We run motion-simulation and test services: driving and flight cabins, and equipment that has to survive a sea passage. We build and maintain our own machines, and we need a six-axis Stewart motion platform that carries a cabin or a test piece and moves it in all six directions. About thirty will be built a year.

The platform stands in customers' halls on a concrete floor and is held by M16 anchors. Cabins arrive on adapter frames that we make to suit, bolted down from above with M12 screws. Motion runs for hours at a time and the load reverses constantly, so passengers must not feel a knock. If power fails, the platform must stay where it is. A fault in the motion controller must not let it fold over.

Our fitters travel with a hoist, a sling and hand tools. Routine service must be possible with the cabin in place, and a complete leg must be replaceable on site. This is a mid-priced machine: cost matters, but less than reliable running.

| Need | Target or limit |
|---|---|
| Payload | 500 kg |
| Heave from mid-height | at least ±250 mm |
| Surge and sway at mid-height | at least ±500 mm |
| Roll, pitch and yaw at mid-height, one at a time | at least ±20° |
| Heave speed | at least 250 mm/s |
| Payload face above floor, at rest | at most 2.4 m |
| Floor space at rest, everything included | at most 2.8 × 2.8 m |
| Mass without control cabinet | at most 900 kg |
| Power failure | holds 500 kg in any permitted pose |
| Supply | 380 V, three-phase |
| Protection | IP54 |

**Design reasoning**

**What each leg must do**

At rest, payload, top frame and upper joints weigh about 680 kg. Each leg leans 22.4°, so it carries 680 × 9.81 / (6 × 0.925) = 1.2 kN. That is the easy case. In the worst mix of strokes that stops and joint switches allow I estimate 5.6 kN on one leg from the payload alone. In proportion, the top frame and upper joints raise that to 5.6 × 680 / 500 = 7.6 kN, and the legs' own weight adds to it. The drive's rating covers normal work. The controller bars such poses; if a fault leads there, the drive's peak covers them for a short time. The structure must also bear the peak thrust; frames, welds and brackets are still to be worked out for it.

**1. Wide base, narrow top**

Each pair of legs stands in one upright plane, with lower joints 1610 mm apart and upper joints 210 mm apart. Halving the lower spacing would cut the lean to 9.3°, and a side load would then ask 2.4 times the leg force. At 500 mm of surge one leg would also lean past upright. Here the steepest leg still leans 5.7° inward. The base hexagon has sides of 1700 and 400 mm, the top 1100 and 300 mm.

**2. Motor beside the cylinder**

An in-line motor needs no belt, but motor and shaft ends would lengthen the leg by about 300 mm and lift the payload face to about 2.46 m, over the limit. Folding the motor back beside the barrel keeps the leg at 1838 mm between joint centres and the face at 2.14 m. The motors stand outboard.

**3. Stroke**

At mid-height, ±250 mm of heave uses 472 mm of leg travel, and ±20° of roll uses about 395 mm. I give 600 mm between limit switches, so that movements can combine, and 650 mm between stops. Each switch trips 25 mm before its stop; the brake needs about 22 mm from full speed. Polyurethane bumpers take what remains.

**4. Screw, belt and motor**

- The motor is a bought 380 V servo: 8 N m at 3000 rpm, 24 N m at peak.
- A 10 mm lead and a 24:40 belt turn 3000 rpm into 300 mm/s. A 5 mm lead would give 150 mm/s, too slow.
- Rated thrust is 8 N m × 1.67 × 2π / 0.010 m × 0.81 = 6.8 kN; peak is 20.4 kN. Without the belt's reduction the rating would be 4.1 kN, too little.
- At peak the belt carries 24 N m / 30.6 mm = 785 N, against 1000 N allowed. Only 200 N is set in each span, so the slack one goes loose above 400 N and teeth may jump; it needs at least 785 / 2 = 393 N, if both shafts' bearings allow that.
- A ball screw runs back, so each motor has a 10 N m brake. It holds 10 × 1.67 × 2π / 0.010 = 10.5 kN before friction helps. It acts through the belt, so a leg runs back if that tears or comes off for service. A second spring brake, of at least 10 × 1.67 = 16.7 N m, must sit on the screw above the drive pulley, as the belt comes off below it, and set when the belt fails; its room and cost are to be worked out.
- The load passes from push to pull, so the ball nut is preloaded.
- A free screw tip, 0.97 m beyond the nut, would whirl at about 1150 rpm or less; the screw turns at 1800. An acetal bush therefore steadies it inside the hollow rod.
- Two 7304 B angular contact bearings take thrust both ways.
- For IP54, O-rings close the barrel's ends, a wiper the rod, and lip seals the joint and swivel bearings.

**5. Keyed rod, free swivel**

The nut must not turn, so a bronze key on the piston runs in a groove of the barrel. The leg still needs freedom about its own axis, or six legs would bind. A swivel with two 30205 taper roller bearings sits under each upper fork.

**6. Joints that tilt far enough**

Spherical rod ends tilt about 15°; these joints need around 40°. I use universal joints: a steel cross turns on two 30204 taper roller bearings in a bracket, and a fork tilts on a 25 mm pin in lined bushes. With 0.03 mm of play in an ear the pin would shift at each reversal, so it has a seat 8 mm long in either ear, 0.02 mm over the hole. Its nut draws both seats in; an M10 screw in its head, pulling through a sleeve that comes with the machine, draws them out. The twelve brackets share one form. At peak thrust the pin's 20 mm end sees 10.2 kN / 313 mm² = 33 MPa in shear. Bending governs: with 28 mm from mid-seat to mid-bush at the head end, it is at most 10.2 kN × 28 mm / 1534 mm³ = 186 MPa in the 25 mm part.

**7. Frames of box tube**

A 200 × 20 mm flat ring would weigh more than 200 × 100 × 4 mm tube and be about thirty times less stiff in bending. A 6 mm wall would add about 80 kg. I keep 4 mm and weld 15 mm pads inside for the M12 threads, and 10 mm pads under the top's corners for the upper brackets. Corner plates 20 mm thick carry the lower joints and take the floor anchors inside the frame. The top has twelve M12 threads and six dowel holes for the payload.

**8. Guarding against a bad controller**

An inductive switch in each upper bracket watches a lobe on the cross. It opens when that joint's swing leaves −4° to +42° from square to the frame, drops the drives' torque and sets the brakes. At 20° of pitch the joints reach about −1° and +40°, so normal motion stays inside.

**9. Cables**

Each leg has a power, an encoder and a switch cable, hanging in free loops to sockets in the corner plate. A fixed harness runs inside the base to two connectors at the rear. The joint switches' leads run inside the top frame to one socket for the payload's umbilical.

**Making thirty a year**

- Frame tubes and the pads inside them: S235, sawn, welded in a jig; the pads are tapped and reamed afterwards, so welding distortion does not move them.
- Corner plates, corner pads, stop rings: S235, laser cut, which needs no tooling for the outline.
- Brackets: S355, flame cut, milled, cheeks reamed in line.
- Forks: C45, milled, ears reamed in line. Crosses, trunnions, pins and spindles: 42CrMo4, turned; the pins' seats are ground.
- Barrel: 6063 extrusion with drawn bore; keyway, switch slots and tie holes come with the section.
- Belt housing, covers, motor plate, bearing housing and front cap: 6061, milled and anodised.
- Rod: C45 tube, turned, ground and chromed. Piston: turned 6061.
- Rod end, swivel sleeve, bearing retainer, screw spacer, end washers and the sleeve that draws out the fork pins: C45, turned. Bumpers and acetal bush: turned. Guide key: milled. Switch board: FR4, etched and populated.
- Bought: motors, screws, belts, pulleys, bearings, bushes, seals, switches, connectors, locating pins, fasteners and service props.

**Assembly**

1. Weld pads into tubes and tubes into frames; machine the seats; paint.
2. Build the twelve joints, setting bearing preload with shims.
3. Draw in the harness; fit corner plates and lower joints.
4. Fit upper joints and forks to the top frame upside down.
5. Build the legs on the bench, then hang the top frame from a hoist and set the props under it.
6. Raise each leg in a sling, pin it below, screw the swivel into the upper fork, then run the rod out and bolt it on.
7. Plug in, take the props out, set switches and encoders, test brakes and stops.

**Service**

A lid under each belt housing gives access to belt and switch board while the leg stands. The motor slides in 11 mm to free the belt. With the leg at rest, a plug in the barrel uncovers the nut's grease nipple. Replacing a leg repeats step 6 in reverse, with the top frame on the hoist. Here and in step 6, three telescopic steel props also stand under that frame before anyone reaches beneath it. They come with the machine, stand on the floor inside the base, cross-braced with clamped tubes, and are screwed up against the top's long sides at 2.04 m. Each carries 20 kN; payload, top frame and upper joints weigh 680 × 9.81 = 6.7 kN, and the legs' share adds less than 2 kN.

**Check against the brief**

The model that follows lacks the screw brakes, preloaded fork bearings and sprung guide keys called for here; all hold up its release, and so does the pose limit until the travel it costs is known.

| Target | Verdict |
|---|---|
| 500 kg payload | Not yet met: the worst pose needs an estimated 7.6 kN plus the legs' own weight, above the 6.8 kN rating, so the motors could hold it only for a short time; the controller bars such poses, but the combined travel lost is still to be worked out |
| Heave ±250 mm | Met: ±305 mm |
| Surge, sway ±500 mm | Met: legs stay between 176 and 498 mm from rest length |
| Rotations ±20° | Met, with about 2° left at the joint switches in pitch; as that is 1.3 mm at the lobe, the switching points must be tested |
| Heave speed 250 mm/s | Met: at least 310 mm/s |
| Face at most 2.4 m | Met: 2.14 m, which leaves 0.26 m if the screw brakes lengthen the legs |
| Floor 2.8 × 2.8 m | Met: about 2.35 × 2.1 m with plugs and cable loops |
| Mass 900 kg | Met by estimate: the pieces add up to about 790 kg, over my own 700 kg budget; that leaves 110 kg for the screw brakes and fork bearings |
| Holds without power | To be tested: 10.5 kN calculated against an estimated 7.6 kN plus the legs' own weight |
| 380 V three-phase | Met: six 380 V motors on three-phase drives |
| IP54 | To be tested |
| No knock | Not yet met: the load reverses through the fork pins' running play in their bushes and the guide keys' in their grooves; to be tested once that is gone |
| Safe after a controller fault | To be tested, once the run-on past +42° while the brakes close is worked out; the joints allow 45° |
| Mid-range cost | Not costed; prices for thirty a year must be asked for |
| Hours of reversing motion | Screw at 3 kN: (29 / 3)³ = 900 million turns, over 8000 h at full speed; fatigue of frames, welds and pins is not yet worked out |
| M16 anchors | Six holes; the anchors' load, across 100 mm between plate and floor, remains to be calculated |

Weak spots: the rated thrust falls short in the worst pose, although legs normally work at 1 to 3 kN. That estimate takes the payload as centred on the top frame; a tall or offset cabin needs its own check. The controller therefore works out the six leg forces from the payload's mass and centre and the legs' own weight, and bars any pose that needs more than 6.8 kN at standstill. Which poses these are, and the combined travel lost, must still be worked out. The preload removes the ball nut's play, but the fork pins keep running play in their bushes; if passengers feel a knock, look there first. The load reverses through that play. Preloaded bearings must therefore replace the bushes, if need be in a wider cross. The guide keys also cross 0.34 mm of play in their grooves as the screw's torque reverses; sprung keys must take that up.

design.py (build123d, millimetres) builds the pieces and their assembly, and ends with product, the parts list, where each made piece names the folder of its shop programs. Its other words: bodies: what moves as one, the first standing still; joins: how the copies of a body hold; joints: a tree, each at 0 in the pose drawn; stops: copies that meet at the end of a range; loops: pins that close a linkage; couples: gears, screws, belts and cables; cables: drawn only; order: each copy with the way it comes from, and how far; show: about six seconds of the product at work; carries: the load of its use; yearly: how many are made in a year; spec: the ratings, loads, sizes and flows of such a product; drives: what moves each axis; tools: tool points with their payload. Part 1 of 3:

FILE: design.py
"""Six-axis Stewart motion platform: two welded frames and six fold-back servo cylinders on universal joints."""

import math
from collections import namedtuple

from build123d import *


# Frames: hexagons of mitred box tube
TUBE_W, TUBE_H, TUBE_R = 200, 100, 6
TUBE_WALL = 4
MITRE = 30
BASE_LONG, BASE_SHORT = 1700, 400
TOP_LONG, TOP_SHORT = 1100, 300
BASE_SIDE = (BASE_LONG + 2 * BASE_SHORT) / math.sqrt(12)  # from the centre to the outer faces
BASE_CORNER = (BASE_SHORT + 2 * BASE_LONG) / math.sqrt(12)
TOP_SIDE = (TOP_LONG + 2 * TOP_SHORT) / math.sqrt(12)
TOP_CORNER = (TOP_SHORT + 2 * TOP_LONG) / math.sqrt(12)
PAD_L, PAD_W, PAD_T, PAD_PITCH = 160, 50, 15, 120  # pads inside the tubes, tapped and reamed in the welded frame
BASE_PAD_X, TOP_PAD_X = 595, 360
ANCHOR_X, ANCHOR_Y, ANCHOR_HOLE = 610, 235, 22  # for M16 floor anchors, drilled and set through the corner plates, clear of the legs
DRAW_HOLE, DRAW_HOLE_X = 76, 690  # under the corner plates, for drawing in the harness
CORNER_PAD_T, SEAT_STOCK, SEAT_GAP = 10, 2, 116  # one pad over two upper brackets, across both mitres; their seats are faced and drilled in the welded frame
TOOLING_HOLES, TOOLING_D = [(0, 30), (0, 110)], 6.6  # a pad is screwed down by these
PLATE_T, PLATE_SIDE, PLATE_RETURN = 20, 300, 215
DIAMOND_LAND, DIAMOND_FLANK, DIAMOND_L = 2, 30, 11  # the second pin of each corner plate and joint bracket is relieved, so that it only clocks the piece
DIAMOND_PRESS, DIAMOND_PLAY = 0.02, 0.04  # its p6 shank over, and its head under, the H7 holes

# Clearance holes and counterbores (diameter, depth) of ISO 4762 screws; coarse pitches; tap drills
CLEAR = {3: 3.4, 4: 4.5, 5: 5.5, 6: 6.6, 8: 9, 10: 11, 12: 13.5}
COUNTERBORE = {3: (6.5, 3.5), 5: (10, 5.5), 6: (11, 6.5), 10: (18, 11), 12: (20, 13)}
PITCH = {3: 0.5, 4: 0.7, 5: 0.8, 6: 1, 8: 1.25, 10: 1.5, 12: 1.75}
TAP_DRILL = {3: 2.5, 4: 3.3, 5: 4.2, 6: 5, 8: 6.8, 10: 8.5, 12: 10.2}
FINE = 1.5  # pitch of all large threads
LEAD_IN = 0.8  # chamfer on bores and spigots
PILOT_PLAY = 0.04  # off the diameter of a spigot
PRESS = 0.02  # interference of a bearing cup in its N7 seat; its shoulder and the preload hold it
SLIDE = 0.01  # play of a bearing cone that is drawn up to its preload: g6

# Universal joint: the cross swings about y between the bracket's cheeks, the fork tilts about x on its pin
LOWER_SWING, LOWER_TILT, UPPER_RANGE = 35, 40, 45  # degrees either way; the last on both axes
BRACKET_W, BRACKET_L, BRACKET_AXIS = 90, 220, 105
CHEEK_T, FOOT_T, BRACKET_FILLET = 25, 25, 12
BRACKET_BOLTS = [(sx * 34, sy * 40) for sx in (1, -1) for sy in (1, -1)]  # M10 from the joint's side; a driver of 22 passes the cross's necks
BRACKET_DOWELS = [(0, -88), (0, 88)]
DOWEL_D, DOWEL_L, DOWEL_OUT, DOWEL_PILOT = 8, 24, 10, 7.8  # in blind holes, so that none drops out
PAD_DOWEL = DOWEL_L - DOWEL_OUT - TUBE_WALL + 0.5
CAP_D, CAP_T, CAP_CIRCLE, CAP_SCREWS, CAP_THREAD = 88, 8, 72, 6, 14
TRUNNION_PILOT, TRUNNION_LAND = 40, 30
CROSS_L, CROSS_D, CROSS_HUB_D, CROSS_HUB_L, CROSS_FLATS = 168, 60, 72, 50, 60
CROSS_NECK_D, CROSS_NECK_L = 46, 27
SWING_WINDOW = (-4, 42)  # degrees from square to the frame: an upper joint's switch sees the cross's lobe only within these
LOBE_L, LOBE_ROOT_D, LOBE_FLANK_R = 17, 61, 8  # the lobe is as high as the hub
PROXIMITY_D, PROXIMITY_L, PROXIMITY_Y, PROXIMITY_GAP, PROXIMITY_WAY = 12, 84, 62, 2, 18  # inductive switch M12 x 1 in the bracket's foot; the hole for its plug
CROSS_BEARING = (20, 47, 15.25, 14, 12)  # 30204: bore, outside, width, inner ring, outer ring
CROSS_SEAT, CROSS_RELIEF_D, CROSS_RELIEF = 24, 40, 3
SHIM = (20, 28, 1)  # DIN 988 rings, packed to 1 +-0.5 to set the bearings' preload
SEAL_W = 7
PIN_D, PIN_PLAY, PIN_STEP_D, PIN_THREAD = 25, 0.03, 20, 13  # the nut clamps one ear against the pin's step
PIN_PRESS, PIN_SEAT_L, PIN_DRAW = 0.02, 8, 15  # a p6 seat in either ear, so short that the nut can draw it in; the M10 thread that draws the pin out
PIN_HEAD_D, PIN_HEAD_T, PIN_HEAD_GAP, PIN_FLATS, PIN_ROOT = 36, 6, 0.5, 30, 0.7
PIN_BUSH_D, PIN_BUSH_L, PIN_BUSH_FLANGE, PIN_BUSH_WALL = 28, 21.5, 35, 1.5
M20_NUT, M25_NUT = (20, 32, 12), (25, 38, 10)  # thread, outside, height
FORK_W, FORK_T, FORK_THROAT = 104, 56, 30
FORK_GAP = CROSS_FLATS + 2 * PIN_BUSH_WALL + 0.1
LOWER_FORK_H, FORK_SPIGOT_D, FORK_SPIGOT_H = 125, 40, 4
FORK_BOLTS, FORK_THREAD = (76, 28), 22  # M10
UPPER_FORK_H, UPPER_FORK_SHOULDER, UPPER_FORK_NECK = 85, 50, 54
THROAT_FLARE = 10  # lets a fork tilt 45 degrees over the cross
MOUTH_FLARE, MOUTH_L = 2, 8  # leads the ears on over the bushes' flanges
FORK_LOCK_Z, FORK_LOCK_L = 77, 16  # set screw on the spindle's thread

# Belt housing; in a leg's coordinates z runs up the leg from the lower cross and the motor lies toward -y
HOUSING_W, HOUSING_IN, HOUSING_OUT, HOUSING_H, HOUSING_R = 130, 65, 222, 95, 10
HOUSING_WALL, HOUSING_ROOF, POCKET_R, PULLEY_ROOM = 12, 20, 12, 112
HOUSING_L, HOUSING_MID = HOUSING_IN + HOUSING_OUT, (HOUSING_IN - HOUSING_OUT) / 2
COVER_T = 18
COVER_LIP, COVER_THREAD = 2, 15
COVER_SCREWS, LID_SCREWS = ([(s * (HOUSING_W - HOUSING_WALL) / 2, y) for s in (-1, 1) for y in rows] for rows in ((40, -40), (-75, -195)))
WINDOW, WINDOW_Y = (88, 128), -136  # belt, motor pulley and board come out here while the leg stands
LID_L, LID_T, LID_SPIGOT_H, LID_PLAY = 164, 8, 5, 0.3  # flush in a step of the cover
LID_CORD, LID_GROOVE_W, LID_GROOVE_DEPTH, LID_GROOVE_OFFSET = 2.5, 3.4, 1.9, 4
BELT_PITCH, BELT_W, BELT_TEETH, MOTOR_TEETH, SCREW_TEETH = 8, 25, 70, 24, 40  # HTD 8M: it bears 1000 N, and the motor's peak is 785 N
BELT_BACK, BELT_LAND = 1.55, 0.69  # outside and inside the pitch line
PULLEY_GROOVE_W, PULLEY_GROOVE_DEPTH = 6, 3.5
PULLEY_FACE, PULLEY_FLANGE, PULLEY_HUB, PULLEY_FOOT = 27, 1.5, 34, 187
BELT_RUNS = BELT_PITCH * (BELT_TEETH - (MOTOR_TEETH + SCREW_TEETH) / 2)
MOTOR_Y = -round((BELT_RUNS + math.sqrt(BELT_RUNS ** 2 - 2 * ((SCREW_TEETH - MOTOR_TEETH) * BELT_PITCH / math.pi) ** 2)) / 4, 2)
BELT_TAKE_UP, BELT_SLACKEN = 3, 11  # the motor slides out to tension the belt, and in to free it
MOTOR_OPENING, HUB_PASSAGE = 70, 44  # in the roof and in the motor plate
TENSION_X, TENSION_ROWS, TENSION_THREAD, TENSION_WASHER = 36, (-64, 73), 13, (6.4, 12, 1.6)  # these screws clamp the motor plate
MOTOR_PLATE_W, MOTOR_PLATE_OUT, MOTOR_PLATE_IN, MOTOR_PLATE_T, MOTOR_PLATE_R = 120, 70, 80, 12, 8
JACK_X, JACK_Z, JACK_L, JACK_CORNER_R = 55, 7.5, 35, 2  # two M6 set screws push the plate's inner edge out, to 200 N in each span of the belt
LUG_W, LUG_T, LUG_H, LUG_Y = 16, 12, 15, -48  # their lugs on the roof
WALL_PORT_Y, WALL_PORT_Z = -99, 168  # under the belt: the switches' leads come in on one side, and their socket stands on the other
BOARD_W, BOARD_L, BOARD_T, BOARD_HOLES, BOARD_Y = 60, 44, 1.6, (50, 34), -112
BOARD_WELL, BOARD_WELL_DEPTH = (42, 50), 3  # room for the solder joints
BOARD_SOCKET_Y, BOARD_INLET_PITCH = 13, 11

# Servo motor: the 110 flange with pilot 95 and four holes on a 130 circle
MOTOR_W, MOTOR_L, MOTOR_FLANGE_T, MOTOR_CORNER = 110, 310, 14, 30
MOTOR_SEAMS, ENCODER_Z, ENCODER_W = (34, 180, 200), 262, 96
MOTOR_PILOT_D, MOTOR_PILOT_H, MOTOR_CIRCLE = 95, 5, 130
MOTOR_SHAFT_D, MOTOR_SHAFT_L, MOTOR_KEY = 19, 55, (6, 32, 3.5)  # key: width, length, depth in the shaft
POWER_SOCKET = (165, 42, 16, 26)  # height on the motor, base, its thickness, barrel
ENCODER_SOCKET = (286, 30, 4, 18)
SOCKET_L = 14
SOCKET_RAMP, SOCKET_SCREW_D, SOCKET_SCREW_H = 45, 5.5, 2  # the slope below the power socket; the screw heads round both sockets
ENCODER_SCREWS, ENCODER_SCREW_D = 62, 7  # sunk in the encoder cover, on a square

# Cylinder
BARREL_W, BARREL_R, BARREL_L = 95, 8, 1170
BARREL_BORE, TIE_SQUARE, TIE_THREAD = 76, 72, 28  # four M10 on the 72 square of ISO 15552 size 80
BARREL_LEAD_IN = 1.5  # for the guide bands
SLOT_X, SLOT_MOUTH, SLOT_W, SLOT_LIP, SLOT_DEPTH = 18, 5, 6.4, 1.2, 5
GROOVE_X, GROOVE_W, GROOVE_DEPTH = 33, 4, 2
ENTRY_Z, ENTRY_L, ENTRY_W, ENTRY_DEPTH = 330, 36, 7, 2  # gaps in the slots' lips, where the switches drop in
KEYWAY_W, KEYWAY_TO = 10.3, 41  # also the air's way past the piston
PORTS, PORT_D, PLUG_RIM, PLUG_T, PLUG_L = (35, 1050), 30, 3, 2, 7  # a breather on either side of the piston
GREASE_PORT_D, GREASE_WINDOW = 12, 11  # in barrel and piston; with the leg at rest they lie before the nut's nipple
RING_BORE, RING_CORD, RING_GROOVE_W, RING_GROOVE_DEPTH = 84, 1.5, 2.2, 1.15
BLOCK_H = 47
BLOCK_PILOT_D, BLOCK_PILOT_H, BLOCK_SPIGOT_H, BLOCK_NUT_ROOM = 50, 5, 5.5, 40
THRUST_BEARING, THRUST_BALL = (20, 52, 15), 10  # 7304 B: it outlasts the ball screw under any thrust
RETAINER_D, RETAINER_T, RETAINER_LIP, RETAINER_BORE = 75, 9, 8, 38
RETAINER_GAP = 0.5  # under its flange, so that its lip clamps the outer rings
RETAINER_CIRCLE, RETAINER_SCREWS, RETAINER_THREAD = 63, 6, 14
SPACER_D, SPACER_SEAL_D = 28, 40
SCREW_D, SCREW_LEAD, SCREW_L = 25, 10, 1085
NUT_PRELOAD = 2  # per cent of the load rating: a leg goes from push to pull at work, so its nut has no axial play
SCREW_JOURNAL_L, SCREW_DRIVE_D, SCREW_DRIVE_L, SCREW_KEY = 60, 17, 52, (5, 32, 3)
TIP_D, TIP_L, TIP_PLAY, TIP_NIP = 20, 25, 0.1, 0.1  # the bush is longer than its journal, so that the end washer clamps it
TIP_BUSH_D, TIP_VENT_D, TIP_VENT_CIRCLE, TIP_VENTS = 39.5, 3, 31, 4
END_WASHER_D, END_WASHER_T = 25, 4
END_THREAD = 20
NUT_D, NUT_L, NUT_FLANGE_D, NUT_FLANGE_T, NUT_FLATS, NUT_CIRCLE = 40, 85, 62, 12, 48, 51  # DIN 69051 form B
NUT_ANGLES, NUT_THREAD = (0, 45, 135, 180, 225, 315), 16
NUT_TURN, NIPPLE_SEAT, NIPPLE_L, NIPPLE_H = 22.5, 30.5, 6, 3  # the flange's grease hole, M6 between two screws, faces the grease port
BUMPER_D, BUMPER_BORE, BUMPER_T = 72, 54, 45  # with room to bulge: it takes an overrun at full speed in 9 mm, with 16 kN
STOP_RING_D, STOP_RING_BORE, STOP_RING_T = 74, 53, 5  # spreads the piston's blow over the bumper
PISTON_D, PISTON_BODY, PISTON_NECK_D, PISTON_BORE = 75, 225, 66, 32
SKIRT_D, SKIRT_DEPTH, NUT_ROOM = 64, 20, 96
PISTON_VENT_D, PISTON_VENT_Z = 6, 265  # the hollow rod breathes through it
BAND_Z, BAND_W, BAND_T, BAND_PLAY = (60, 202), 15, 1.5, 0.2  # the bands cross no port; their play is that in the smallest bore
BAND_D = BARREL_BORE - BAND_PLAY
BAND_ROOT = BAND_D - 2 * BAND_T
MAGNET_Z, MAGNET_W, MAGNET_ROOT = 78, 40, 67  # so wide that a limit switch stays open from its trip until the bumper is pressed home
MAGNET_BOND = 0.1  # glue under the magnet, on the diameter
KEY_W, KEY_L, KEY_H, KEY_Z, KEY_FLOOR, KEY_THREAD = 10, 50, 8, 145, 32.5, 10
ROD_D, ROD_PLAY, ROD_BORE, ROD_L = 50, 0.05, 40, 885
ROD_FOOT_THREAD, ROD_FOOT_L, ROD_SOCKET, ROD_PILOT = 48, 52, 65, 10
ROD_HEAD_THREAD, ROD_HEAD_L = 42, 46
RELIEF_W = 4  # thread reliefs
FRONT_CAP_H, FRONT_CAP_CHAMFER = 48, 4
FRONT_SPIGOT_H, ROD_BUSH_D, ROD_BUSH_L, ROD_PASSAGE, WIPER_D, WIPER_H = 20, 55, 40, 51, 58, 6
STROKE, STROKE_BELOW = 650, 35  # from stop to stop; the rest position above the lower stop
OVERTRAVEL = 25  # from a limit switch's trip to its stop; from full speed the brake needs 15 to close and 7 to halt
SWITCH_L, SWITCH_REACH, SWITCH_SCREW_Z = 28, 18, 9  # a switch is open while the middle of the magnet is within that reach of its own
SWITCH_AT = ((1, OVERTRAVEL - SWITCH_REACH), (1, 75), (-1, STROKE - OVERTRAVEL + SWITCH_REACH))  # lower limit, home, upper limit: slot, and travel from the lower stop

# Swivel
NECK_D, NECK_H, NECK_FLATS, NECK_FLAT_H = 60, 20, 55, 14
SLEEVE_D, SLEEVE_FLANGE_T, SLEEVE_H, SLEEVE_CHAMFER = 90, 14, 81, 3
SLEEVE_CIRCLE, SLEEVE_SCREWS, SLEEVE_THREAD, SLEEVE_PILOT_H = 74, 6, 16, 3
SWIVEL_BEARING = (25, 52, 16.25, 15, 13)  # 30205
SLEEVE_RIB, SLEEVE_RIB_BORE, SLEEVE_SEAL_D = (33, 51), 45, 62
STEM_D, STEM_SHOWS = 45, 48
STEM_FLATS, STEM_FLAT_H = 41, 14
STEM_THREAD, STEM_THREAD_L, STEM_NECK, STEM_STEP_D, STEM_STEP_H = 20, 23, 3, 33, 3

# A leg's cables hang free from plug to plug, and each plug grips its cable in a clamp and a bend protector
# Diameter; the plug's thread and length; the socket's thread and its place in the corner plate; the middle of the loop and its heading there
Cable = namedtuple("Cable", "d coupling plug_l thread x bow heading")
POWER_CABLE = Cable(11, POWER_SOCKET[3], 90, 25, 42, (260, -105, 185), (0, 0.55, -0.85))
ENCODER_CABLE = Cable(7, ENCODER_SOCKET[3], 70, 20, 76, (220, -85, 280), (-0.2, 0.45, -0.9))
SWITCH_CABLE = Cable(5, 12, 45, 16, 104, (200, -75, 105), (0.25, 0.4, -0.9))
CABLES = (POWER_CABLE, ENCODER_CABLE, SWITCH_CABLE)
SOCKET_Y, SOCKET_FLANGE_T, SOCKET_THREAD_L = 22, 5, 10
LEAD_D, LEAD_BUNDLE = 2.6, 7  # a switch's lead, and three in their gland
COUPLING_NUT = 1.3  # a plug's nut over its thread
CABLE_WAY = 5  # the tube's hole under a socket is that much wider than its thread
TOP_SOCKET_Y = 165  # the joint switches' socket in one corner pad; in the others the hole serves to draw in their leads
WELD_NUT_H = 5  # behind the earth screw
CONNECTOR_X, CONNECTOR_CUTOUT, CONNECTOR_SCREWS, CONNECTOR_R = 88, (112, 35), (130, 32), 5  # bulkhead housing size 24 B

# Heights along a leg
COVER_Z = LOWER_FORK_H
HOUSING_Z = COVER_Z + COVER_T
BLOCK_Z = HOUSING_Z + HOUSING_H
ROOF_Z = BLOCK_Z - HOUSING_ROOF
MOTOR_Z = BLOCK_Z + MOTOR_PLATE_T
BELT_Z = PULLEY_FOOT + PULLEY_FLANGE + PULLEY_FACE / 2
BARREL_Z = BLOCK_Z + BLOCK_H
RETAINER_Z = BARREL_Z + BLOCK_SPIGOT_H + RETAINER_GAP
SCREW_Z = RETAINER_Z + RETAINER_T
THRUST_Z = RETAINER_Z - RETAINER_LIP - 2 * THRUST_BEARING[2]
SPACER_L = RETAINER_T + RETAINER_LIP
PISTON_Z = SCREW_Z + BUMPER_T + STOP_RING_T + STROKE_BELOW
FRONT_CAP_Z = BARREL_Z + BARREL_L
FRONT_BUMPER_Z = FRONT_CAP_Z - FRONT_SPIGOT_H - BUMPER_T
STROKE_ABOVE = STROKE - STROKE_BELOW
PISTON_L = FRONT_BUMPER_Z - STOP_RING_T - STROKE_ABOVE - PISTON_Z
NUT_Z = PISTON_Z + SKIRT_DEPTH
GREASE_Z = NUT_Z - NUT_FLANGE_T / 2
ROD_Z = PISTON_Z + PISTON_L - ROD_SOCKET
ROD_END_Z = ROD_Z + ROD_L
SLEEVE_Z = ROD_END_Z + NECK_H + SLEEVE_FLANGE_T
SWIVEL_NUT_Z = SLEEVE_Z + SLEEVE_RIB[0] - SWIVEL_BEARING[2] - M25_NUT[2]
STEM_TOP_Z = SLEEVE_Z + SLEEVE_H + STEM_SHOWS
STEM_SHOULDER = STEM_TOP_Z - SLEEVE_Z - SLEEVE_RIB[1] - SWIVEL_BEARING[2]
STEM_L = STEM_TOP_Z - SWIVEL_NUT_Z + 2
LEG_LENGTH = STEM_TOP_Z + UPPER_FORK_H

# Joint centres: each pair of legs stands in one upright plane, its brackets flush with both frames
LEG_Y = BRACKET_L / 2 - BASE_SIDE
LOWER_X, UPPER_X = (BASE_LONG - BRACKET_W) / 2, (TOP_SHORT - BRACKET_W) / 2
LEAN = math.degrees(math.asin((LOWER_X - UPPER_X) / LEG_LENGTH))
LOWER_Z = TUBE_H + PLATE_T + BRACKET_AXIS
UPPER_Z = LOWER_Z + LEG_LENGTH * math.cos(math.radians(LEAN))
TOP_Z = UPPER_Z + BRACKET_AXIS + CORNER_PAD_T

SIDES = [-1, 1] * 3
PAIRS = [Rot(0, 0, 120 * (k // 2)) for k in range(6)]
LEGS = [pair * Pos(s * LOWER_X, LEG_Y, LOWER_Z) * Rot(0, -s * LEAN, 0) for pair, s in zip(PAIRS, SIDES)]
FLIP = Rot(0, 180, 0)
HANDS = [Rot(0, 0, 90 + 90 * s) for s in SIDES]  # all joints are built alike, and each pin draws out away from the next joint
LOWER_BRACKETS = [pair * Pos(s * LOWER_X, LEG_Y, LOWER_Z) * hand for pair, s, hand in zip(PAIRS, SIDES, HANDS)]
UPPER_BRACKETS = [pair * Pos(s * UPPER_X, LEG_Y, UPPER_Z) * FLIP * hand for pair, s, hand in zip(PAIRS, SIDES, HANDS)]
BRACKETS = LOWER_BRACKETS + UPPER_BRACKETS
CROSSES = [leg * end * hand for end in (Pos(), Pos(0, 0, LEG_LENGTH) * FLIP) for leg, hand in zip(LEGS, HANDS)]
BASE_SIDES = [Rot(0, 0, a) * Pos(0, -BASE_SIDE, 0) for a in (0, 120, 240)]
BASE_CORNERS = [Rot(0, 0, a) * Pos(0, -BASE_CORNER, 0) for a in (60, 180, 300)]  # right, rear, left
TOP_SIDES = [Rot(0, 0, a) * Pos(0, -TOP_SIDE, TOP_Z) for a in (60, 180, 300)]
TOP_CORNERS = [Rot(0, 0, a) * Pos(0, -TOP_CORNER, TOP_Z) for a in (0, 120, 240)]

UP = (Align.CENTER, Align.CENTER, Align.MIN)
DOWN = (Align.CENTER, Align.CENTER, Align.MAX)


# Hole patterns

def ring(circle, count):
    return [(circle / 2 * math.cos(2 * math.pi * k / count), circle / 2 * math.sin(2 * math.pi * k / count)) for k in range(count)]


def grid(w, l, y=0):
    return [(sx * w / 2, y + sy * l / 2) for sx, sy in ((1, 1), (-1, 1), (-1, -1), (1, -1))]


def under(piece, brackets, points):
    """Where points of the brackets' feet lie in the plan of a frame piece."""
    spots = [(piece.inverse() * bracket * Pos(x, y, 0)).position for bracket in brackets for x, y in points]
    return [(p.X, p.Y) for p in spots]


def within(points, length):
    """Those points that lie on a mitred tube of that length."""
    return [(x, y) for x, y in points if 0 < y < TUBE_W and abs(x) < length / 2 - y * math.tan(math.radians(MITRE))]


TIES = grid(TIE_SQUARE, TIE_SQUARE)
MOTOR_HOLES = grid(MOTOR_CIRCLE / math.sqrt(2), MOTOR_CIRCLE / math.sqrt(2))
NUT_HOLES = [(NUT_CIRCLE / 2 * math.cos(math.radians(a + NUT_TURN)), NUT_CIRCLE / 2 * math.sin(math.radians(a + NUT_TURN))) for a in NUT_ANGLES]
TENSION_HOLES = [(s * TENSION_X, MOTOR_Y + y) for y in TENSION_ROWS for s in (-1, 1)]
LUGS = [(s * (HOUSING_W - LUG_W) / 2, LUG_Y) for s in (-1, 1)]
BASE_PADS, SHORT_PADS, TOP_PADS = ([(x, TUBE_W / 2) for x in xs] for xs in ((-BASE_PAD_X, BASE_PAD_X), (0,), (-TOP_PAD_X, TOP_PAD_X)))
BASE_PAD_HOLES, SHORT_PAD_HOLES = ([(x, y + s * PAD_PITCH / 2) for x, y in pads for s in (-1, 1)] for pads in (BASE_PADS, SHORT_PADS))
DRAW_HOLES = [(s * DRAW_HOLE_X, TUBE_W / 2) for s in (-1, 1)]
ANCHORS = [(s * ANCHOR_X, ANCHOR_Y) for s in (-1, 1)]
PLATE_BOLTS = SHORT_PAD_HOLES + under(BASE_CORNERS[0], BASE_SIDES[:1], BASE_PAD_HOLES[2:]) + under(BASE_CORNERS[0], BASE_SIDES[1:2], BASE_PAD_HOLES[:2])
PLATE_ANCHORS = under(BASE_CORNERS[0], BASE_SIDES[:1], ANCHORS[1:]) + under(BASE_CORNERS[0], BASE_SIDES[1:2], ANCHORS[:1])
PLATE_PINS = under(BASE_CORNERS[0], BASE_SIDES[:1], BASE_PADS[1:]) + under(BASE_CORNERS[0], BASE_SIDES[1:2], BASE_PADS[:1])
PLATE_BRACKET_BOLTS = under(BASE_CORNERS[0], LOWER_BRACKETS[1:3], BRACKET_BOLTS)
PLATE_DOWELS = under(BASE_CORNERS[0], LOWER_BRACKETS[1:3], BRACKET_DOWELS)
PLATE_SOCKETS = [(cable.thread, (s * cable.x, SOCKET_Y)) for cable in CABLES for s in (-1, 1)]
# What is cut through a corner pad and the tube's wall above it: bolts, dowels, ways for the switches' plugs, and the socket's thread
SEAT_HOLES = [under(TOP_CORNERS[0], UPPER_BRACKETS[:2], p) for p in (BRACKET_BOLTS, BRACKET_DOWELS, [(0, PROXIMITY_Y)])] + [[(0, TOP_SOCKET_Y)]]
SEAT_SIZES = (10, DOWEL_D, PROXIMITY_WAY, POWER_CABLE.thread)
TOP_SHORT_HOLES = [within(points, TOP_SHORT) for points in SEAT_HOLES]
TOP_LONG_HOLES = [within(under(TOP_SIDES[0], TOP_CORNERS[:2], points), TOP_LONG) for points in SEAT_HOLES]
CONNECTOR_HOLES = [(s * CONNECTOR_X + x, z) for s in (-1, 1) for x, z in grid(*CONNECTOR_SCREWS, TUBE_H / 2)]


# Features; each works at the current locations, on a face whose z points out of the metal

def bore(d, depth, lead=0):
    Cylinder(d / 2, depth, align=DOWN, mode=Mode.SUBTRACT)
    if lead:
        Cone(d / 2, d / 2 + lead, lead, align=DOWN, mode=Mode.SUBTRACT)


def tap_drill_depth(size, depth):
    return depth + math.ceil(3 * PITCH[size])


def tapped(size, depth):
    """A blind thread with its tap drill's run-out."""
    bore(size, depth)
    bore(TAP_DRILL[size], tap_drill_depth(size, depth))


def flats(across, d, h):
    """Two spanner flats on a round of that diameter, h down from the face."""
    with Locations(*[(0, s * (across + d) / 2, 0) for s in (-1, 1)]):
        Box(d, d, h, align=DOWN, mode=Mode.SUBTRACT)


def counterbored(size, depth):
    bore(CLEAR[size], depth)
    bore(*COUNTERBORE[size])


def spigot(d, h):
    Cylinder(d / 2, h - LEAD_IN, align=UP)
    with Locations((0, 0, h - LEAD_IN)):
        Cone(d / 2, d / 2 - LEAD_IN, LEAD_IN, align=UP)


def top(z, points=((0, 0),)):
    return Locations(*[Pos(x, y, z) for x, y in points])


def bottom(z, points=((0, 0),)):
    return Locations(*[Pos(x, y, z) * FLIP for x, y in points])


def ends(axis, half):
    """The two faces that lie half a length from the origin along x or y."""
    return [Rot(0, s * 90, 0) * Pos(0, 0, half) if axis == "x" else Rot(-s * 90, 0, 0) * Pos(0, 0, half) for s in (1, -1)]


def turned(*outline):
    """Half a section, as (diameter, z), to revolve about z."""
    with BuildSketch(Plane.XZ, mode=Mode.PRIVATE) as half:
        Polygon(*[(d / 2, z) for d, z in outline], align=None)
    return half.sketch


# Frames

def mitred_tube(length):
    """Along x, its outer face on y = 0 and its underside on z = 0."""
    back = length / 2 - TUBE_W * math.tan(math.radians(MITRE))
    with BuildPart() as tube:
        with BuildSketch(Plane.YZ):
            with Locations((TUBE_W / 2, TUBE_H / 2)):
                RectangleRounded(TUBE_W, TUBE_H, TUBE_R)
                RectangleRounded(TUBE_W - 2 * TUBE_WALL, TUBE_H - 2 * TUBE_WALL, TUBE_R - TUBE_WALL, mode=Mode.SUBTRACT)
        extrude(amount=length / 2, both=True)
        for s in (-1, 1):
            split(bisect_by=Plane((s * back, TUBE_W, 0), z_dir=(-s * math.cos(math.radians(MITRE)), -math.sin(math.radians(MITRE)), 0)))
    return tube.part


def over_pads(pads):
    """The holes in a tube's upper wall over its mounting pads."""
    with top(TUBE_H, [(x, y + s * PAD_PITCH / 2) for x, y in pads for s in (-1, 1)]):
        bore(CLEAR[12], TUBE_WALL)
    with top(TUBE_H, pads):
        bore(DOWEL_D, TUBE_WALL)


def make_base_long_tube():
    with BuildPart() as tube:
        add(mitred_tube(BASE_LONG))
        over_pads(BASE_PADS)
        with top(TUBE_H, DRAW_HOLES):
            bore(DRAW_HOLE, TUBE_WALL)
    return tube.part


def make_base_short_tube():
    with BuildPart() as tube:
        add(mitred_tube(BASE_SHORT))
        over_pads(SHORT_PADS)
        for size, spot in PLATE_SOCKETS:
            with top(TUBE_H, [spot]):
                bore(size + CABLE_WAY, TUBE_WALL)
    return tube.part


def make_base_connector_tube():
    with BuildPart() as tube:
        add(make_base_short_tube())
        with BuildSketch(Plane.XZ):
            with Locations((-CONNECTOR_X, TUBE_H / 2), (CONNECTOR_X, TUBE_H / 2)):
                RectangleRounded(*CONNECTOR_CUTOUT, CONNECTOR_R)
            with Locations(*CONNECTOR_HOLES):
                Circle(4 / 2)
            with Locations((0, TUBE_H / 2)):  # earth screw
                Circle(CLEAR[6] / 2)
        extrude(amount=-TUBE_WALL, mode=Mode.SUBTRACT)
    return tube.part


def seat_holes(holes, z, depth):
    for size, points in zip(SEAT_SIZES, holes):
        if points:
            with bottom(z, points):
                bore(size, depth)


def make_top_long_tube():
    """Its pads take the payload's bolts and dowels, and eye bolts to lift frame or machine."""
    with BuildPart() as tube:
        add(mitred_tube(TOP_LONG))
        seat_holes(TOP_LONG_HOLES, 0, TUBE_WALL)
        over_pads(TOP_PADS)
    return tube.part


def make_top_short_tube():
    with BuildPart() as tube:
        add(mitred_tube(TOP_SHORT))
        seat_holes(TOP_SHORT_HOLES, 0, TUBE_WALL)
    return tube.part


def make_mounting_pad():
    with BuildPart() as pad:
        Box(PAD_W, PAD_L, PAD_T, align=UP)
        with top(PAD_T, [(0, -PAD_PITCH / 2), (0, PAD_PITCH / 2)]):
            bore(12, PAD_T)
        with top(PAD_T):
            bore(DOWEL_D, PAD_DOWEL)
    return pad.part


def make_corner_pad():
    """The brackets' seats lie on z = 0; between them the plate keeps its skin."""
    with BuildPart() as pad:
        Box(TOP_SHORT, BRACKET_L, CORNER_PAD_T, align=(Align.CENTER, Align.MIN, Align.MIN))
        Box(SEAT_GAP, BRACKET_L, SEAT_STOCK, align=(Align.CENTER, Align.MIN, Align.MAX))
        seat_holes(SEAT_HOLES, -SEAT_STOCK, CORNER_PAD_T + SEAT_STOCK)
        with top(CORNER_PAD_T, TOOLING_HOLES):
            bore(TOOLING_D, CORNER_PAD_T + SEAT_STOCK)
    return pad.part


def corner_plate_outline():
    """From the frame's corner along its long side, then square to that across the tube."""
    sin, cos = math.sin(math.radians(MITRE)), math.cos(math.radians(MITRE))
    x, y = BASE_SHORT / 2 + PLATE_SIDE * sin, PLATE_SIDE * cos
    half = [(BASE_SHORT / 2, 0), (x, y), (x - PLATE_RETURN * cos, y + PLATE_RETURN * sin)]
    return half + [(-x, y) for x, y in half[::-1]]


def make_corner_plate():
    with BuildPart() as plate:
        with BuildSketch():
            Polygon(*corner_plate_outline(), align=None)
        extrude(amount=PLATE_T)
        with top(PLATE_T, PLATE_BOLTS):
            counterbored(12, PLATE_T)
        with top(PLATE_T, PLATE_ANCHORS):
            bore(ANCHOR_HOLE, PLATE_T)
        with top(PLATE_T, PLATE_BRACKET_BOLTS):
            bore(10, PLATE_T)
        with top(PLATE_T, PLATE_DOWELS):
            bore(DOWEL_D, DOWEL_OUT + 3)
        for size, spot in PLATE_SOCKETS:
            with top(PLATE_T, [spot]):
                bore(size, PLATE_T)
        with bottom(0, PLATE_PINS):
            bore(DOWEL_D, DOWEL_OUT + 3)
    return plate.part


# Universal joints

def make_joint_bracket():
    inside = BRACKET_L - 2 * CHEEK_T
    with BuildPart() as bracket:
        with BuildSketch(Plane.XZ):
            Circle(BRACKET_W / 2)
            Rectangle(BRACKET_W, BRACKET_AXIS, align=(Align.CENTER, Align.MAX))
        extrude(amount=BRACKET_L / 2, both=True)
        with BuildSketch(Plane.YZ):
            RectangleRounded(inside, 2 * (BRACKET_AXIS - FOOT_T), BRACKET_FILLET)
        extrude(amount=BRACKET_W, both=True, mode=Mode.SUBTRACT)
        with Locations(*ends("y", BRACKET_L / 2)):
            bore(TRUNNION_PILOT, CHEEK_T, LEAD_IN)
            with Locations(*ring(CAP_CIRCLE, CAP_SCREWS)):
                tapped(6, CAP_THREAD)
        with bottom(-BRACKET_AXIS, BRACKET_BOLTS):
            bore(CLEAR[10], FOOT_T)
        with bottom(-BRACKET_AXIS, BRACKET_DOWELS):
            bore(DOWEL_D, DOWEL_L - DOWEL_OUT + 0.5)
            bore(DOWEL_PILOT, DOWEL_L - DOWEL_OUT + 2)
        with bottom(-BRACKET_AXIS, [(0, PROXIMITY_Y)]):
            bore(PROXIMITY_D, FOOT_T)
    return bracket.part


TRUNNION_L = (BRACKET_L - CROSS_L) / 2 + CROSS_SEAT
TRUNNION_SHOULDER = TRUNNION_L - CROSS_BEARING[2] - SHIM[2]


def make_trunnion():
    c, pilot, land, journal = LEAD_IN, TRUNNION_PILOT - PILOT_PLAY, TRUNNION_LAND, CROSS_BEARING[0] - SLIDE
    with BuildPart() as trunnion:
        revolve(turned((0, CAP_T), (CAP_D - 2 * c, CAP_T), (CAP_D, CAP_T - c), (CAP_D, 0), (pilot, 0), (pilot, c - CHEEK_T), (pilot - 2 * c, -CHEEK_T), (land, -CHEEK_T),
                       (land, c - TRUNNION_SHOULDER), (land - 2 * c, -TRUNNION_SHOULDER), (journal, -TRUNNION_SHOULDER), (journal, c - TRUNNION_L), (journal - 2 * c, -TRUNNION_L), (0, -TRUNNION_L)), Axis.Z)
        with top(CAP_T, ring(CAP_CIRCLE, CAP_SCREWS)):
            bore(CLEAR[6], CAP_T)
    return trunnion.part


LOBE_Y, LOBE_PATH_R = CROSS_HUB_L / 2 + CROSS_NECK_L, LOBE_ROOT_D / 2 + LOBE_FLANK_R
LOBE_FLANK = math.degrees(math.acos((LOBE_PATH_R ** 2 + (CROSS_HUB_D / 2) ** 2 - LOBE_FLANK_R ** 2) / (LOBE_PATH_R * CROSS_HUB_D)))
LOBE_GAP = (SWING_WINDOW[1] + LOBE_FLANK - 90, SWING_WINDOW[0] - LOBE_FLANK + 270)  # from x toward z: where the collar is cut away


def make_cross():
    c, end, hub = LEAD_IN, CROSS_L / 2, CROSS_HUB_L / 2
    with BuildPart() as cross:
        with BuildSketch():
            Polygon(*[(d / 2, y) for d, y in ((0, -end), (CROSS_D - 2 * c, -end), (CROSS_D, c - end), (CROSS_D, -LOBE_Y), (CROSS_NECK_D, -LOBE_Y), (CROSS_NECK_D, -hub), (CROSS_HUB_D, -hub),
                                              (CROSS_HUB_D, hub), (CROSS_NECK_D, hub), (CROSS_NECK_D, LOBE_Y), (CROSS_HUB_D, LOBE_Y), (CROSS_HUB_D, LOBE_Y + LOBE_L), (CROSS_D, LOBE_Y + LOBE_L),
                                              (CROSS_D, end - c), (CROSS_D - 2 * c, end), (0, end))], align=None)
        revolve(axis=Axis.Y)
        with BuildSketch(Plane.XZ.offset(-LOBE_Y)):  # of the collar only the lobe stays
            with BuildLine(mode=Mode.PRIVATE):
                gap = CenterArc((0, 0), LOBE_PATH_R, LOBE_GAP[0], LOBE_GAP[1] - LOBE_GAP[0])
            SlotArc(gap, 2 * LOBE_FLANK_R)
        extrude(amount=-LOBE_L, mode=Mode.SUBTRACT)
        with Locations(*ends("y", CROSS_L / 2)):
            bore(CROSS_BEARING[1] - PRESS, CROSS_SEAT, LEAD_IN)
            bore(CROSS_RELIEF_D, CROSS_SEAT + CROSS_RELIEF)
        with Locations(*ends("x", CROSS_FLATS / 2)):
            Box(CROSS_HUB_D, CROSS_HUB_D, CROSS_HUB_D, align=UP, mode=Mode.SUBTRACT)
            bore(PIN_BUSH_D, CROSS_FLATS / 2, LEAD_IN)
    return cross.part


PIN_HEAD_Z, PIN_STEP_Z, PIN_THREAD_Z, PIN_TIP_Z = FORK_W / 2 + PIN_HEAD_GAP, -FORK_GAP / 2, -FORK_W / 2 - 1, -FORK_W / 2 - PIN_THREAD


def make_fork_pin():
    c, d, step, root, crown = LEAD_IN, PIN_D - PIN_PLAY, PIN_STEP_D - PIN_PLAY, PIN_STEP_D - 1.6, PIN_HEAD_Z + PIN_HEAD_T
    seat, step_seat, seat_z, step_seat_z = PIN_D + PIN_PRESS, PIN_STEP_D + PIN_PRESS, FORK_W / 2 - PIN_SEAT_L, PIN_STEP_Z - PIN_SEAT_L
    with BuildPart() as pin:
        revolve(turned((0, crown), (PIN_HEAD_D - 2 * c, crown), (PIN_HEAD_D, crown - c), (PIN_HEAD_D, PIN_HEAD_Z), (seat + 2 * PIN_ROOT, PIN_HEAD_Z), (seat, PIN_HEAD_Z - PIN_ROOT), (seat, seat_z + 0.5), (d, seat_z),
                       (d, PIN_STEP_Z + 0.5), (d - 1, PIN_STEP_Z), (step_seat, PIN_STEP_Z), (step_seat, step_seat_z + 0.5), (step, step_seat_z), (step, PIN_THREAD_Z + RELIEF_W), (root, PIN_THREAD_Z + RELIEF_W), (root, PIN_THREAD_Z), (step, PIN_THREAD_Z),
                       (step, PIN_TIP_Z + c), (step - 2 * c, PIN_TIP_Z), (0, PIN_TIP_Z)), Axis.Z)
        with top(crown):
            flats(PIN_FLATS, PIN_HEAD_D, PIN_HEAD_T)
            tapped(10, PIN_DRAW)
    return pin.part


def fork(height):
    """Two round-ended ears about the pin at the origin, and their bridge toward +z."""
    with BuildPart() as part:
        with BuildSketch(Plane.YZ):
            Circle(FORK_T / 2)
            Rectangle(FORK_T, height, align=(Align.CENTER, Align.MIN))
        extrude(amount=FORK_W / 2, both=True)
        with BuildSketch(Plane.XZ):
            SlotCenterToCenter(2 * FORK_THROAT, FORK_GAP, rotation=90)
            with Locations((0, -FORK_T / 2)):
                Trapezoid(FORK_GAP + 2 * MOUTH_FLARE, MOUTH_L, math.degrees(math.atan2(MOUTH_L, MOUTH_FLARE)), align=(Align.CENTER, Align.MIN))
        extrude(amount=FORK_T, both=True, mode=Mode.SUBTRACT)
        with Locations(*[Pos(0, 0, FORK_THROAT) * face for face in ends("y", FORK_T / 2)]):
            Cone(FORK_GAP / 2 - 1, FORK_GAP / 2 + THROAT_FLARE, THROAT_FLARE + 1, align=DOWN, mode=Mode.SUBTRACT)
        for ear, d in zip(ends("x", FORK_W / 2), (PIN_D, PIN_STEP_D)):
            with Locations(ear):
                bore(d, FORK_W / 2, LEAD_IN)
    return part.part


def make_lower_fork():
    with BuildPart() as part:
        add(fork(LOWER_FORK_H))
        with top(LOWER_FORK_H):
            spigot(FORK_SPIGOT_D - PILOT_PLAY, FORK_SPIGOT_H)
        with top(LOWER_FORK_H, grid(*FORK_BOLTS)):
            tapped(10, FORK_THREAD)
    return part.part


def make_upper_fork():
    with BuildPart() as part:
        add(fork(UPPER_FORK_H))
        with BuildSketch(Plane.XZ):  # the shoulders taper to the stem
            for s in (-1, 1):
                Polygon(*[(s * FORK_W / 2, UPPER_FORK_SHOULDER), (s * FORK_W / 2, UPPER_FORK_H), (s * UPPER_FORK_NECK / 2, UPPER_FORK_H)][::s], align=None)
        extrude(amount=FORK_T, both=True, mode=Mode.SUBTRACT)
        with top(UPPER_FORK_H):
            bore(STEM_THREAD, UPPER_FORK_H - FORK_THROAT)
        with Locations(Pos(0, 0, FORK_LOCK_Z) * ends("y", FORK_T / 2)[0]):
            bore(6, FORK_T / 2)
    return part.part


# Belt housing

def ring_groove():
    """The face groove of the O-ring at a barrel's end or under the motor plate."""
    with BuildSketch(mode=Mode.PRIVATE) as groove:
        Circle((RING_BORE + RING_CORD + RING_GROOVE_W) / 2)
        Circle((RING_BORE + RING_CORD - RING_GROOVE_W) / 2, mode=Mode.SUBTRACT)
    return groove.sketch


def window(margin):
    """The outline of the cover's window, grown by a margin."""
    with BuildSketch(mode=Mode.PRIVATE) as outline:
        with Locations((0, WINDOW_Y)):
            RectangleRounded(WINDOW[0] + 2 * margin, WINDOW[1] + 2 * margin, POCKET_R + margin)
    return outline.sketch


def make_housing_cover():
    lip = COVER_T + COVER_LIP
    with BuildPart() as cover:
        with BuildSketch():
            with Locations((0, HOUSING_MID)):
                RectangleRounded(HOUSING_W, HOUSING_L, HOUSING_R)
        extrude(amount=COVER_T)
        with BuildSketch(Plane.XY.offset(COVER_T)):  # locates in the housing's pocket
            with Locations((0, HOUSING_MID)):
                RectangleRounded(HOUSING_W - 2 * HOUSING_WALL - 0.2, HOUSING_L - 2 * HOUSING_WALL - 0.2, POCKET_R)
        extrude(amount=COVER_LIP)
        chamfer(cover.faces().sort_by(Axis.Z)[-1].edges(), LEAD_IN)
        extrude(window(0), lip, mode=Mode.SUBTRACT)
        with Locations((0, LID_L + LID_PLAY - HOUSING_OUT, 0)):  # step for the lid
            Box(HOUSING_W, HOUSING_L, LID_T, align=(Align.CENTER, Align.MAX, Align.MIN), mode=Mode.SUBTRACT)
        with top(lip, grid(*FORK_BOLTS)):
            counterbored(10, lip)
        with bottom(0):
            bore(FORK_SPIGOT_D, FORK_SPIGOT_H + 1, LEAD_IN)
        with bottom(0, COVER_SCREWS + LID_SCREWS):
            bore(CLEAR[6], COVER_T)
    return cover.part


def make_service_lid():
    crown = LID_T + LID_SPIGOT_H
    with BuildPart() as lid:
        with BuildSketch() as plan:
            with Locations((0, LID_L / 2 - HOUSING_OUT)):
                Rectangle(HOUSING_W, LID_L)
            fillet(plan.vertices().group_by(Axis.Y)[0], HOUSING_R)
        extrude(amount=LID_T)
        extrude(window(-LID_PLAY / 2), crown)
        chamfer(lid.faces().sort_by(Axis.Z)[-1].edges(), LEAD_IN)
        with BuildSketch(Plane.XY.offset(LID_T)):  # O-ring groove
            add(window(LID_GROOVE_OFFSET + LID_GROOVE_W / 2))
            add(window(LID_GROOVE_OFFSET - LID_GROOVE_W / 2), mode=Mode.SUBTRACT)
        extrude(amount=-LID_GROOVE_DEPTH, mode=Mode.SUBTRACT)
        with BuildSketch(Plane.XY.offset(crown)):
            with Locations((0, BOARD_Y)):
                RectangleRounded(*BOARD_WELL, MOTOR_PLATE_R)
        extrude(amount=-BOARD_WELL_DEPTH, mode=Mode.SUBTRACT)
        with top(crown, grid(*BOARD_HOLES, BOARD_Y)):
            tapped(3, 8)
        with bottom(0, LID_SCREWS):
            bore(CLEAR[6], LID_T)
    return lid.part


def wall_port(side):
    """On the belt housing's side, in the leg's coordinates."""
    return Pos(0, WALL_PORT_Y, WALL_PORT_Z) * ends("x", HOUSING_W / 2)[side < 0]


def jack_seats(y):
    """On the axes of both jack screws, in the leg's coordinates, facing the barrel."""
    return [Pos(s * JACK_X, y, BLOCK_Z + JACK_Z) * ends("y", 0)[0] for s in (-1, 1)]


def make_belt_housing():
    roof, here = HOUSING_H - HOUSING_ROOF, Pos(0, 0, -HOUSING_Z)
    with BuildPart() as housing:
        with BuildSketch():
            with Locations((0, HOUSING_MID)):
                RectangleRounded(HOUSING_W, HOUSING_L, HOUSING_R)
        extrude(amount=HOUSING_H)
        with top(HOUSING_H, LUGS):
            Box(LUG_W, LUG_T, LUG_H, align=UP)
        with BuildSketch():
            with Locations((0, HOUSING_MID)):
                RectangleRounded(HOUSING_W - 2 * HOUSING_WALL, HOUSING_L - 2 * HOUSING_WALL, POCKET_R)
            Circle(PULLEY_ROOM / 2)
        extrude(amount=roof, mode=Mode.SUBTRACT)
        with top(HOUSING_H, [(0, MOTOR_Y)]):
            bore(MOTOR_OPENING, HOUSING_ROOF)
        extrude(Pos(0, MOTOR_Y, HOUSING_H) * ring_groove(), -RING_GROOVE_DEPTH, mode=Mode.SUBTRACT)
        with top(HOUSING_H, TENSION_HOLES):
            tapped(6, TENSION_THREAD)
        with Locations(*[here * seat for seat in jack_seats(LUG_Y + LUG_T / 2)]):
            bore(6, LUG_T)
        with top(HOUSING_H):
            bore(BLOCK_PILOT_D, HOUSING_ROOF, LEAD_IN)
        with bottom(roof, TIES):
            counterbored(10, HOUSING_ROOF)
        with Locations(here * wall_port(1), here * wall_port(-1)):
            bore(SWITCH_CABLE.thread, HOUSING_WALL)
        with bottom(0, COVER_SCREWS + LID_SCREWS):
            tapped(6, COVER_THREAD)
    return housing.part


MOTOR_SLOT_L = 2 * (BELT_TAKE_UP + BELT_SLACKEN) + CLEAR[6]  # each runs out through the plate's end
MOTOR_SLOTS = [(s * TENSION_X, y) for y in (TENSION_ROWS[0] - BELT_SLACKEN, TENSION_ROWS[1] + BELT_TAKE_UP) for s in (-1, 1)]

def make_motor_plate():
    with BuildPart() as plate:
        with BuildSketch() as plan:
            with Locations((0, -MOTOR_PLATE_OUT)):
                Rectangle(MOTOR_PLATE_W, MOTOR_PLATE_OUT + MOTOR_PLATE_IN, align=(Align.CENTER, Align.MIN))
            fillet(plan.vertices().group_by(Axis.Y)[0], MOTOR_PLATE_R)
            fillet(plan.vertices().group_by(Axis.Y)[-1], JACK_CORNER_R)
            with Locations(*MOTOR_SLOTS):
                SlotOverall(MOTOR_SLOT_L, CLEAR[6], rotation=90, mode=Mode.SUBTRACT)
        extrude(amount=MOTOR_PLATE_T)
        with top(MOTOR_PLATE_T):
            bore(MOTOR_PILOT_D, MOTOR_PILOT_H + 1, LEAD_IN)
            bore(HUB_PASSAGE, MOTOR_PLATE_T)
        with top(MOTOR_PLATE_T, MOTOR_HOLES):
            bore(8, MOTOR_PLATE_T)
    return plate.part


def make_end_washer():
    """Closes a shaft's end: it draws a pulley or the tip bush against its shoulder."""
    with BuildPart() as washer:
        Cylinder(END_WASHER_D / 2, END_WASHER_T, align=UP)
        chamfer(washer.edges().sort_by(Axis.Z)[-1], LEAD_IN)
        Hole(CLEAR[6] / 2)
    return washer.part


# Cylinder

def make_bearing_housing():
    crown = BLOCK_H + BLOCK_SPIGOT_H
    with BuildPart() as block:
        with BuildSketch():
            RectangleRounded(BARREL_W, BARREL_W, BARREL_R)
        extrude(amount=BLOCK_H)
        with top(BLOCK_H):
            spigot(BARREL_BORE - 0.2, BLOCK_SPIGOT_H)
        with bottom(0):
            spigot(BLOCK_PILOT_D - PILOT_PLAY, BLOCK_PILOT_H)
        extrude(Pos(0, 0, BLOCK_H) * ring_groove(), -RING_GROOVE_DEPTH, mode=Mode.SUBTRACT)
        with top(crown):
            bore(THRUST_BEARING[1], BLOCK_Z + crown - THRUST_Z, LEAD_IN)
            bore(BLOCK_NUT_ROOM, crown + BLOCK_PILOT_H)
        with top(crown, ring(RETAINER_CIRCLE, RETAINER_SCREWS)):
            tapped(5, RETAINER_THREAD)
        with top(BLOCK_H, TIES):
            bore(CLEAR[10], BLOCK_H)
    return block.part


def make_bearing_retainer():
    c, lip = LEAD_IN, THRUST_BEARING[1] - PILOT_PLAY
    with BuildPart() as retainer:
        revolve(turned((0, RETAINER_T), (RETAINER_D - 2 * c, RETAINER_T), (RETAINER_D, RETAINER_T - c), (RETAINER_D, 0), (lip, 0), (lip, c - RETAINER_LIP), (lip - 2 * c, -RETAINER_LIP), (0, -RETAINER_LIP)), Axis.Z)
        with top(RETAINER_T):
            bore(SPACER_SEAL_D, SEAL_W + 1, LEAD_IN)
            bore(RETAINER_BORE, RETAINER_T + RETAINER_LIP)
        with top(RETAINER_T, ring(RETAINER_CIRCLE, RETAINER_SCREWS)):
            counterbored(5, RETAINER_T)
    return retainer.part


def make_screw_spacer():
    with BuildPart() as spacer:
        Cylinder(SPACER_D / 2, SPACER_L, align=UP)
        chamfer(spacer.edges().filter_by(GeomType.CIRCLE), LEAD_IN)
        Hole(THRUST_BEARING[0] / 2)
    return spacer.part


def barrel_section():
    face = -BARREL_W / 2
    with BuildSketch(mode=Mode.PRIVATE) as section:
        RectangleRounded(BARREL_W, BARREL_W, BARREL_R)
        Circle(BARREL_BORE / 2, mode=Mode.SUBTRACT)
        Rectangle(KEYWAY_W, KEYWAY_TO, align=(Align.CENTER, Align.MIN), mode=Mode.SUBTRACT)
        with Locations(*TIES):
            Circle(TAP_DRILL[10] / 2, mode=Mode.SUBTRACT)
        with Locations((-SLOT_X, face), (SLOT_X, face)):  # T-slots for the switches
            Rectangle(SLOT_MOUTH, 2 * SLOT_DEPTH, mode=Mode.SUBTRACT)
            with Locations((0, (SLOT_LIP + SLOT_DEPTH) / 2)):
                Rectangle(SLOT_W, SLOT_DEPTH - SLOT_LIP, mode=Mode.SUBTRACT)
        with Locations((-GROOVE_X, face), (GROOVE_X, face)):
            Rectangle(GROOVE_W, 2 * GROOVE_DEPTH, mode=Mode.SUBTRACT)
    return section.sketch


def make_barrel():
    with BuildPart() as barrel:
        extrude(barrel_section(), BARREL_L)
        with Locations(Pos(0, 0, BARREL_L), FLIP):
            Cone(BARREL_BORE / 2 - 1, BARREL_BORE / 2 + BARREL_LEAD_IN, BARREL_LEAD_IN + 1, align=DOWN, mode=Mode.SUBTRACT)
        with top(BARREL_L, TIES):
            bore(10, TIE_THREAD)
        with bottom(0, TIES):
            bore(10, TIE_THREAD)
        with Locations(*[Pos(0, 0, z) * ends("x", BARREL_W / 2)[0] for z in PORTS]):
            bore(PORT_D, BARREL_W / 2)
        with Locations(Pos(0, 0, GREASE_Z - BARREL_Z) * ends("x", BARREL_W / 2)[1]):
            bore(GREASE_PORT_D, BARREL_W / 2)
        with BuildSketch(Plane.XZ.offset(BARREL_W / 2)):
            with Locations((-SLOT_X, ENTRY_Z), (SLOT_X, ENTRY_Z)):
                SlotOverall(ENTRY_L, ENTRY_W, rotation=90)
        extrude(amount=-ENTRY_DEPTH, mode=Mode.SUBTRACT)
    return barrel.part


def make_front_cap():
    with BuildPart() as cap:
        with BuildSketch():
            RectangleRounded(BARREL_W, BARREL_W, BARREL_R)
        extrude(amount=FRONT_CAP_H)
        chamfer(cap.faces().sort_by(Axis.Z)[-1].edges(), FRONT_CAP_CHAMFER)
        with bottom(0):
            spigot(BARREL_BORE - 0.2, FRONT_SPIGOT_H)
        extrude(ring_groove(), RING_GROOVE_DEPTH, mode=Mode.SUBTRACT)
        with bottom(-FRONT_SPIGOT_H):
            bore(ROD_BUSH_D, ROD_BUSH_L, LEAD_IN)
            bore(ROD_PASSAGE, FRONT_SPIGOT_H + FRONT_CAP_H)
        with top(FRONT_CAP_H):
            bore(WIPER_D, WIPER_H, LEAD_IN)
        with top(FRONT_CAP_H, TIES):
            counterbored(10, FRONT_CAP_H)
    return cap.part


def make_bumper():
    with BuildPart() as bumper:
        Cylinder(BUMPER_D / 2, BUMPER_T, align=UP)
        Hole(BUMPER_BORE / 2)
    return bumper.part


def make_stop_ring():
    with BuildPart() as stop:
        Cylinder(STOP_RING_D / 2, STOP_RING_T, align=UP)
        Hole(STOP_RING_BORE / 2)
    return stop.part


def make_piston():
    c = LEAD_IN
    with BuildPart() as piston:
        revolve(turned((0, 0), (PISTON_D - 2 * c, 0), (PISTON_D, c), (PISTON_D, PISTON_BODY - c), (PISTON_D - 2 * c, PISTON_BODY), (PISTON_NECK_D, PISTON_BODY),
                       (PISTON_NECK_D, PISTON_L - c), (PISTON_NECK_D - 2 * c, PISTON_L), (0, PISTON_L)), Axis.Z)
        for z, width, root in [(z, BAND_W, BAND_ROOT) for z in BAND_Z] + [(MAGNET_Z, MAGNET_W, MAGNET_ROOT)]:
            revolve(turned((root, z), (PISTON_D, z), (PISTON_D, z + width), (root, z + width)), Axis.Z, mode=Mode.SUBTRACT)
        with bottom(0):
            bore(SKIRT_D, SKIRT_DEPTH)
            bore(PISTON_BORE, PISTON_L)
        with bottom(SKIRT_DEPTH):
            bore(NUT_D, NUT_ROOM - SKIRT_DEPTH, c)
        with bottom(SKIRT_DEPTH, NUT_HOLES):
            tapped(6, NUT_THREAD)
        with top(PISTON_L):
            bore(ROD_D, ROD_PILOT, c)
            bore(ROD_FOOT_THREAD, ROD_SOCKET)
        with top(PISTON_L - ROD_SOCKET + RELIEF_W):
            bore(ROD_FOOT_THREAD + 0.5, RELIEF_W)
        with Locations(Pos(0, 0, PISTON_VENT_Z) * ends("x", PISTON_NECK_D / 2)[0]):
            bore(PISTON_VENT_D, PISTON_NECK_D / 2)
        with BuildSketch(Plane.XZ.offset(-KEY_FLOOR)):
            with Locations((0, KEY_Z)):
                SlotOverall(KEY_L, KEY_W, rotation=90)
        extrude(amount=-KEY_H, mode=Mode.SUBTRACT)
        with Locations(Pos(0, 0, KEY_Z) * ends("y", KEY_FLOOR)[0]):
            tapped(3, KEY_THREAD)
        with Locations(Pos(0, 0, GREASE_Z - PISTON_Z) * ends("x", PISTON_D / 2)[1]):
            bore(GREASE_WINDOW, (PISTON_D - SKIRT_D) / 2 + 1)
    return piston.part


def make_guide_key():
    with BuildPart() as key:
        with BuildSketch():
            SlotOverall(KEY_L - PILOT_PLAY, KEY_W - PILOT_PLAY, rotation=90)
        extrude(amount=KEY_H)
        with top(KEY_H):
            counterbored(3, KEY_H)
    return key.part


def make_rod():
    d, foot, root = ROD_D - ROD_PLAY, ROD_FOOT_THREAD, ROD_FOOT_THREAD - 2.4
    with BuildPart() as rod:
        revolve(turned((0, 0), (root, 0), (foot, 1.2), (foot, ROD_FOOT_L), (root, ROD_FOOT_L), (root, ROD_FOOT_L + RELIEF_W), (d, ROD_FOOT_L + RELIEF_W), (d, ROD_L - LEAD_IN), (d - 2 * LEAD_IN, ROD_L), (0, ROD_L)), Axis.Z)
        with top(ROD_L):
            bore(ROD_BORE, ROD_L)
            bore(ROD_HEAD_THREAD, ROD_HEAD_L + 2)
        with top(ROD_L - ROD_HEAD_L - 2):
            bore(ROD_HEAD_THREAD + 0.5, RELIEF_W)
    return rod.part
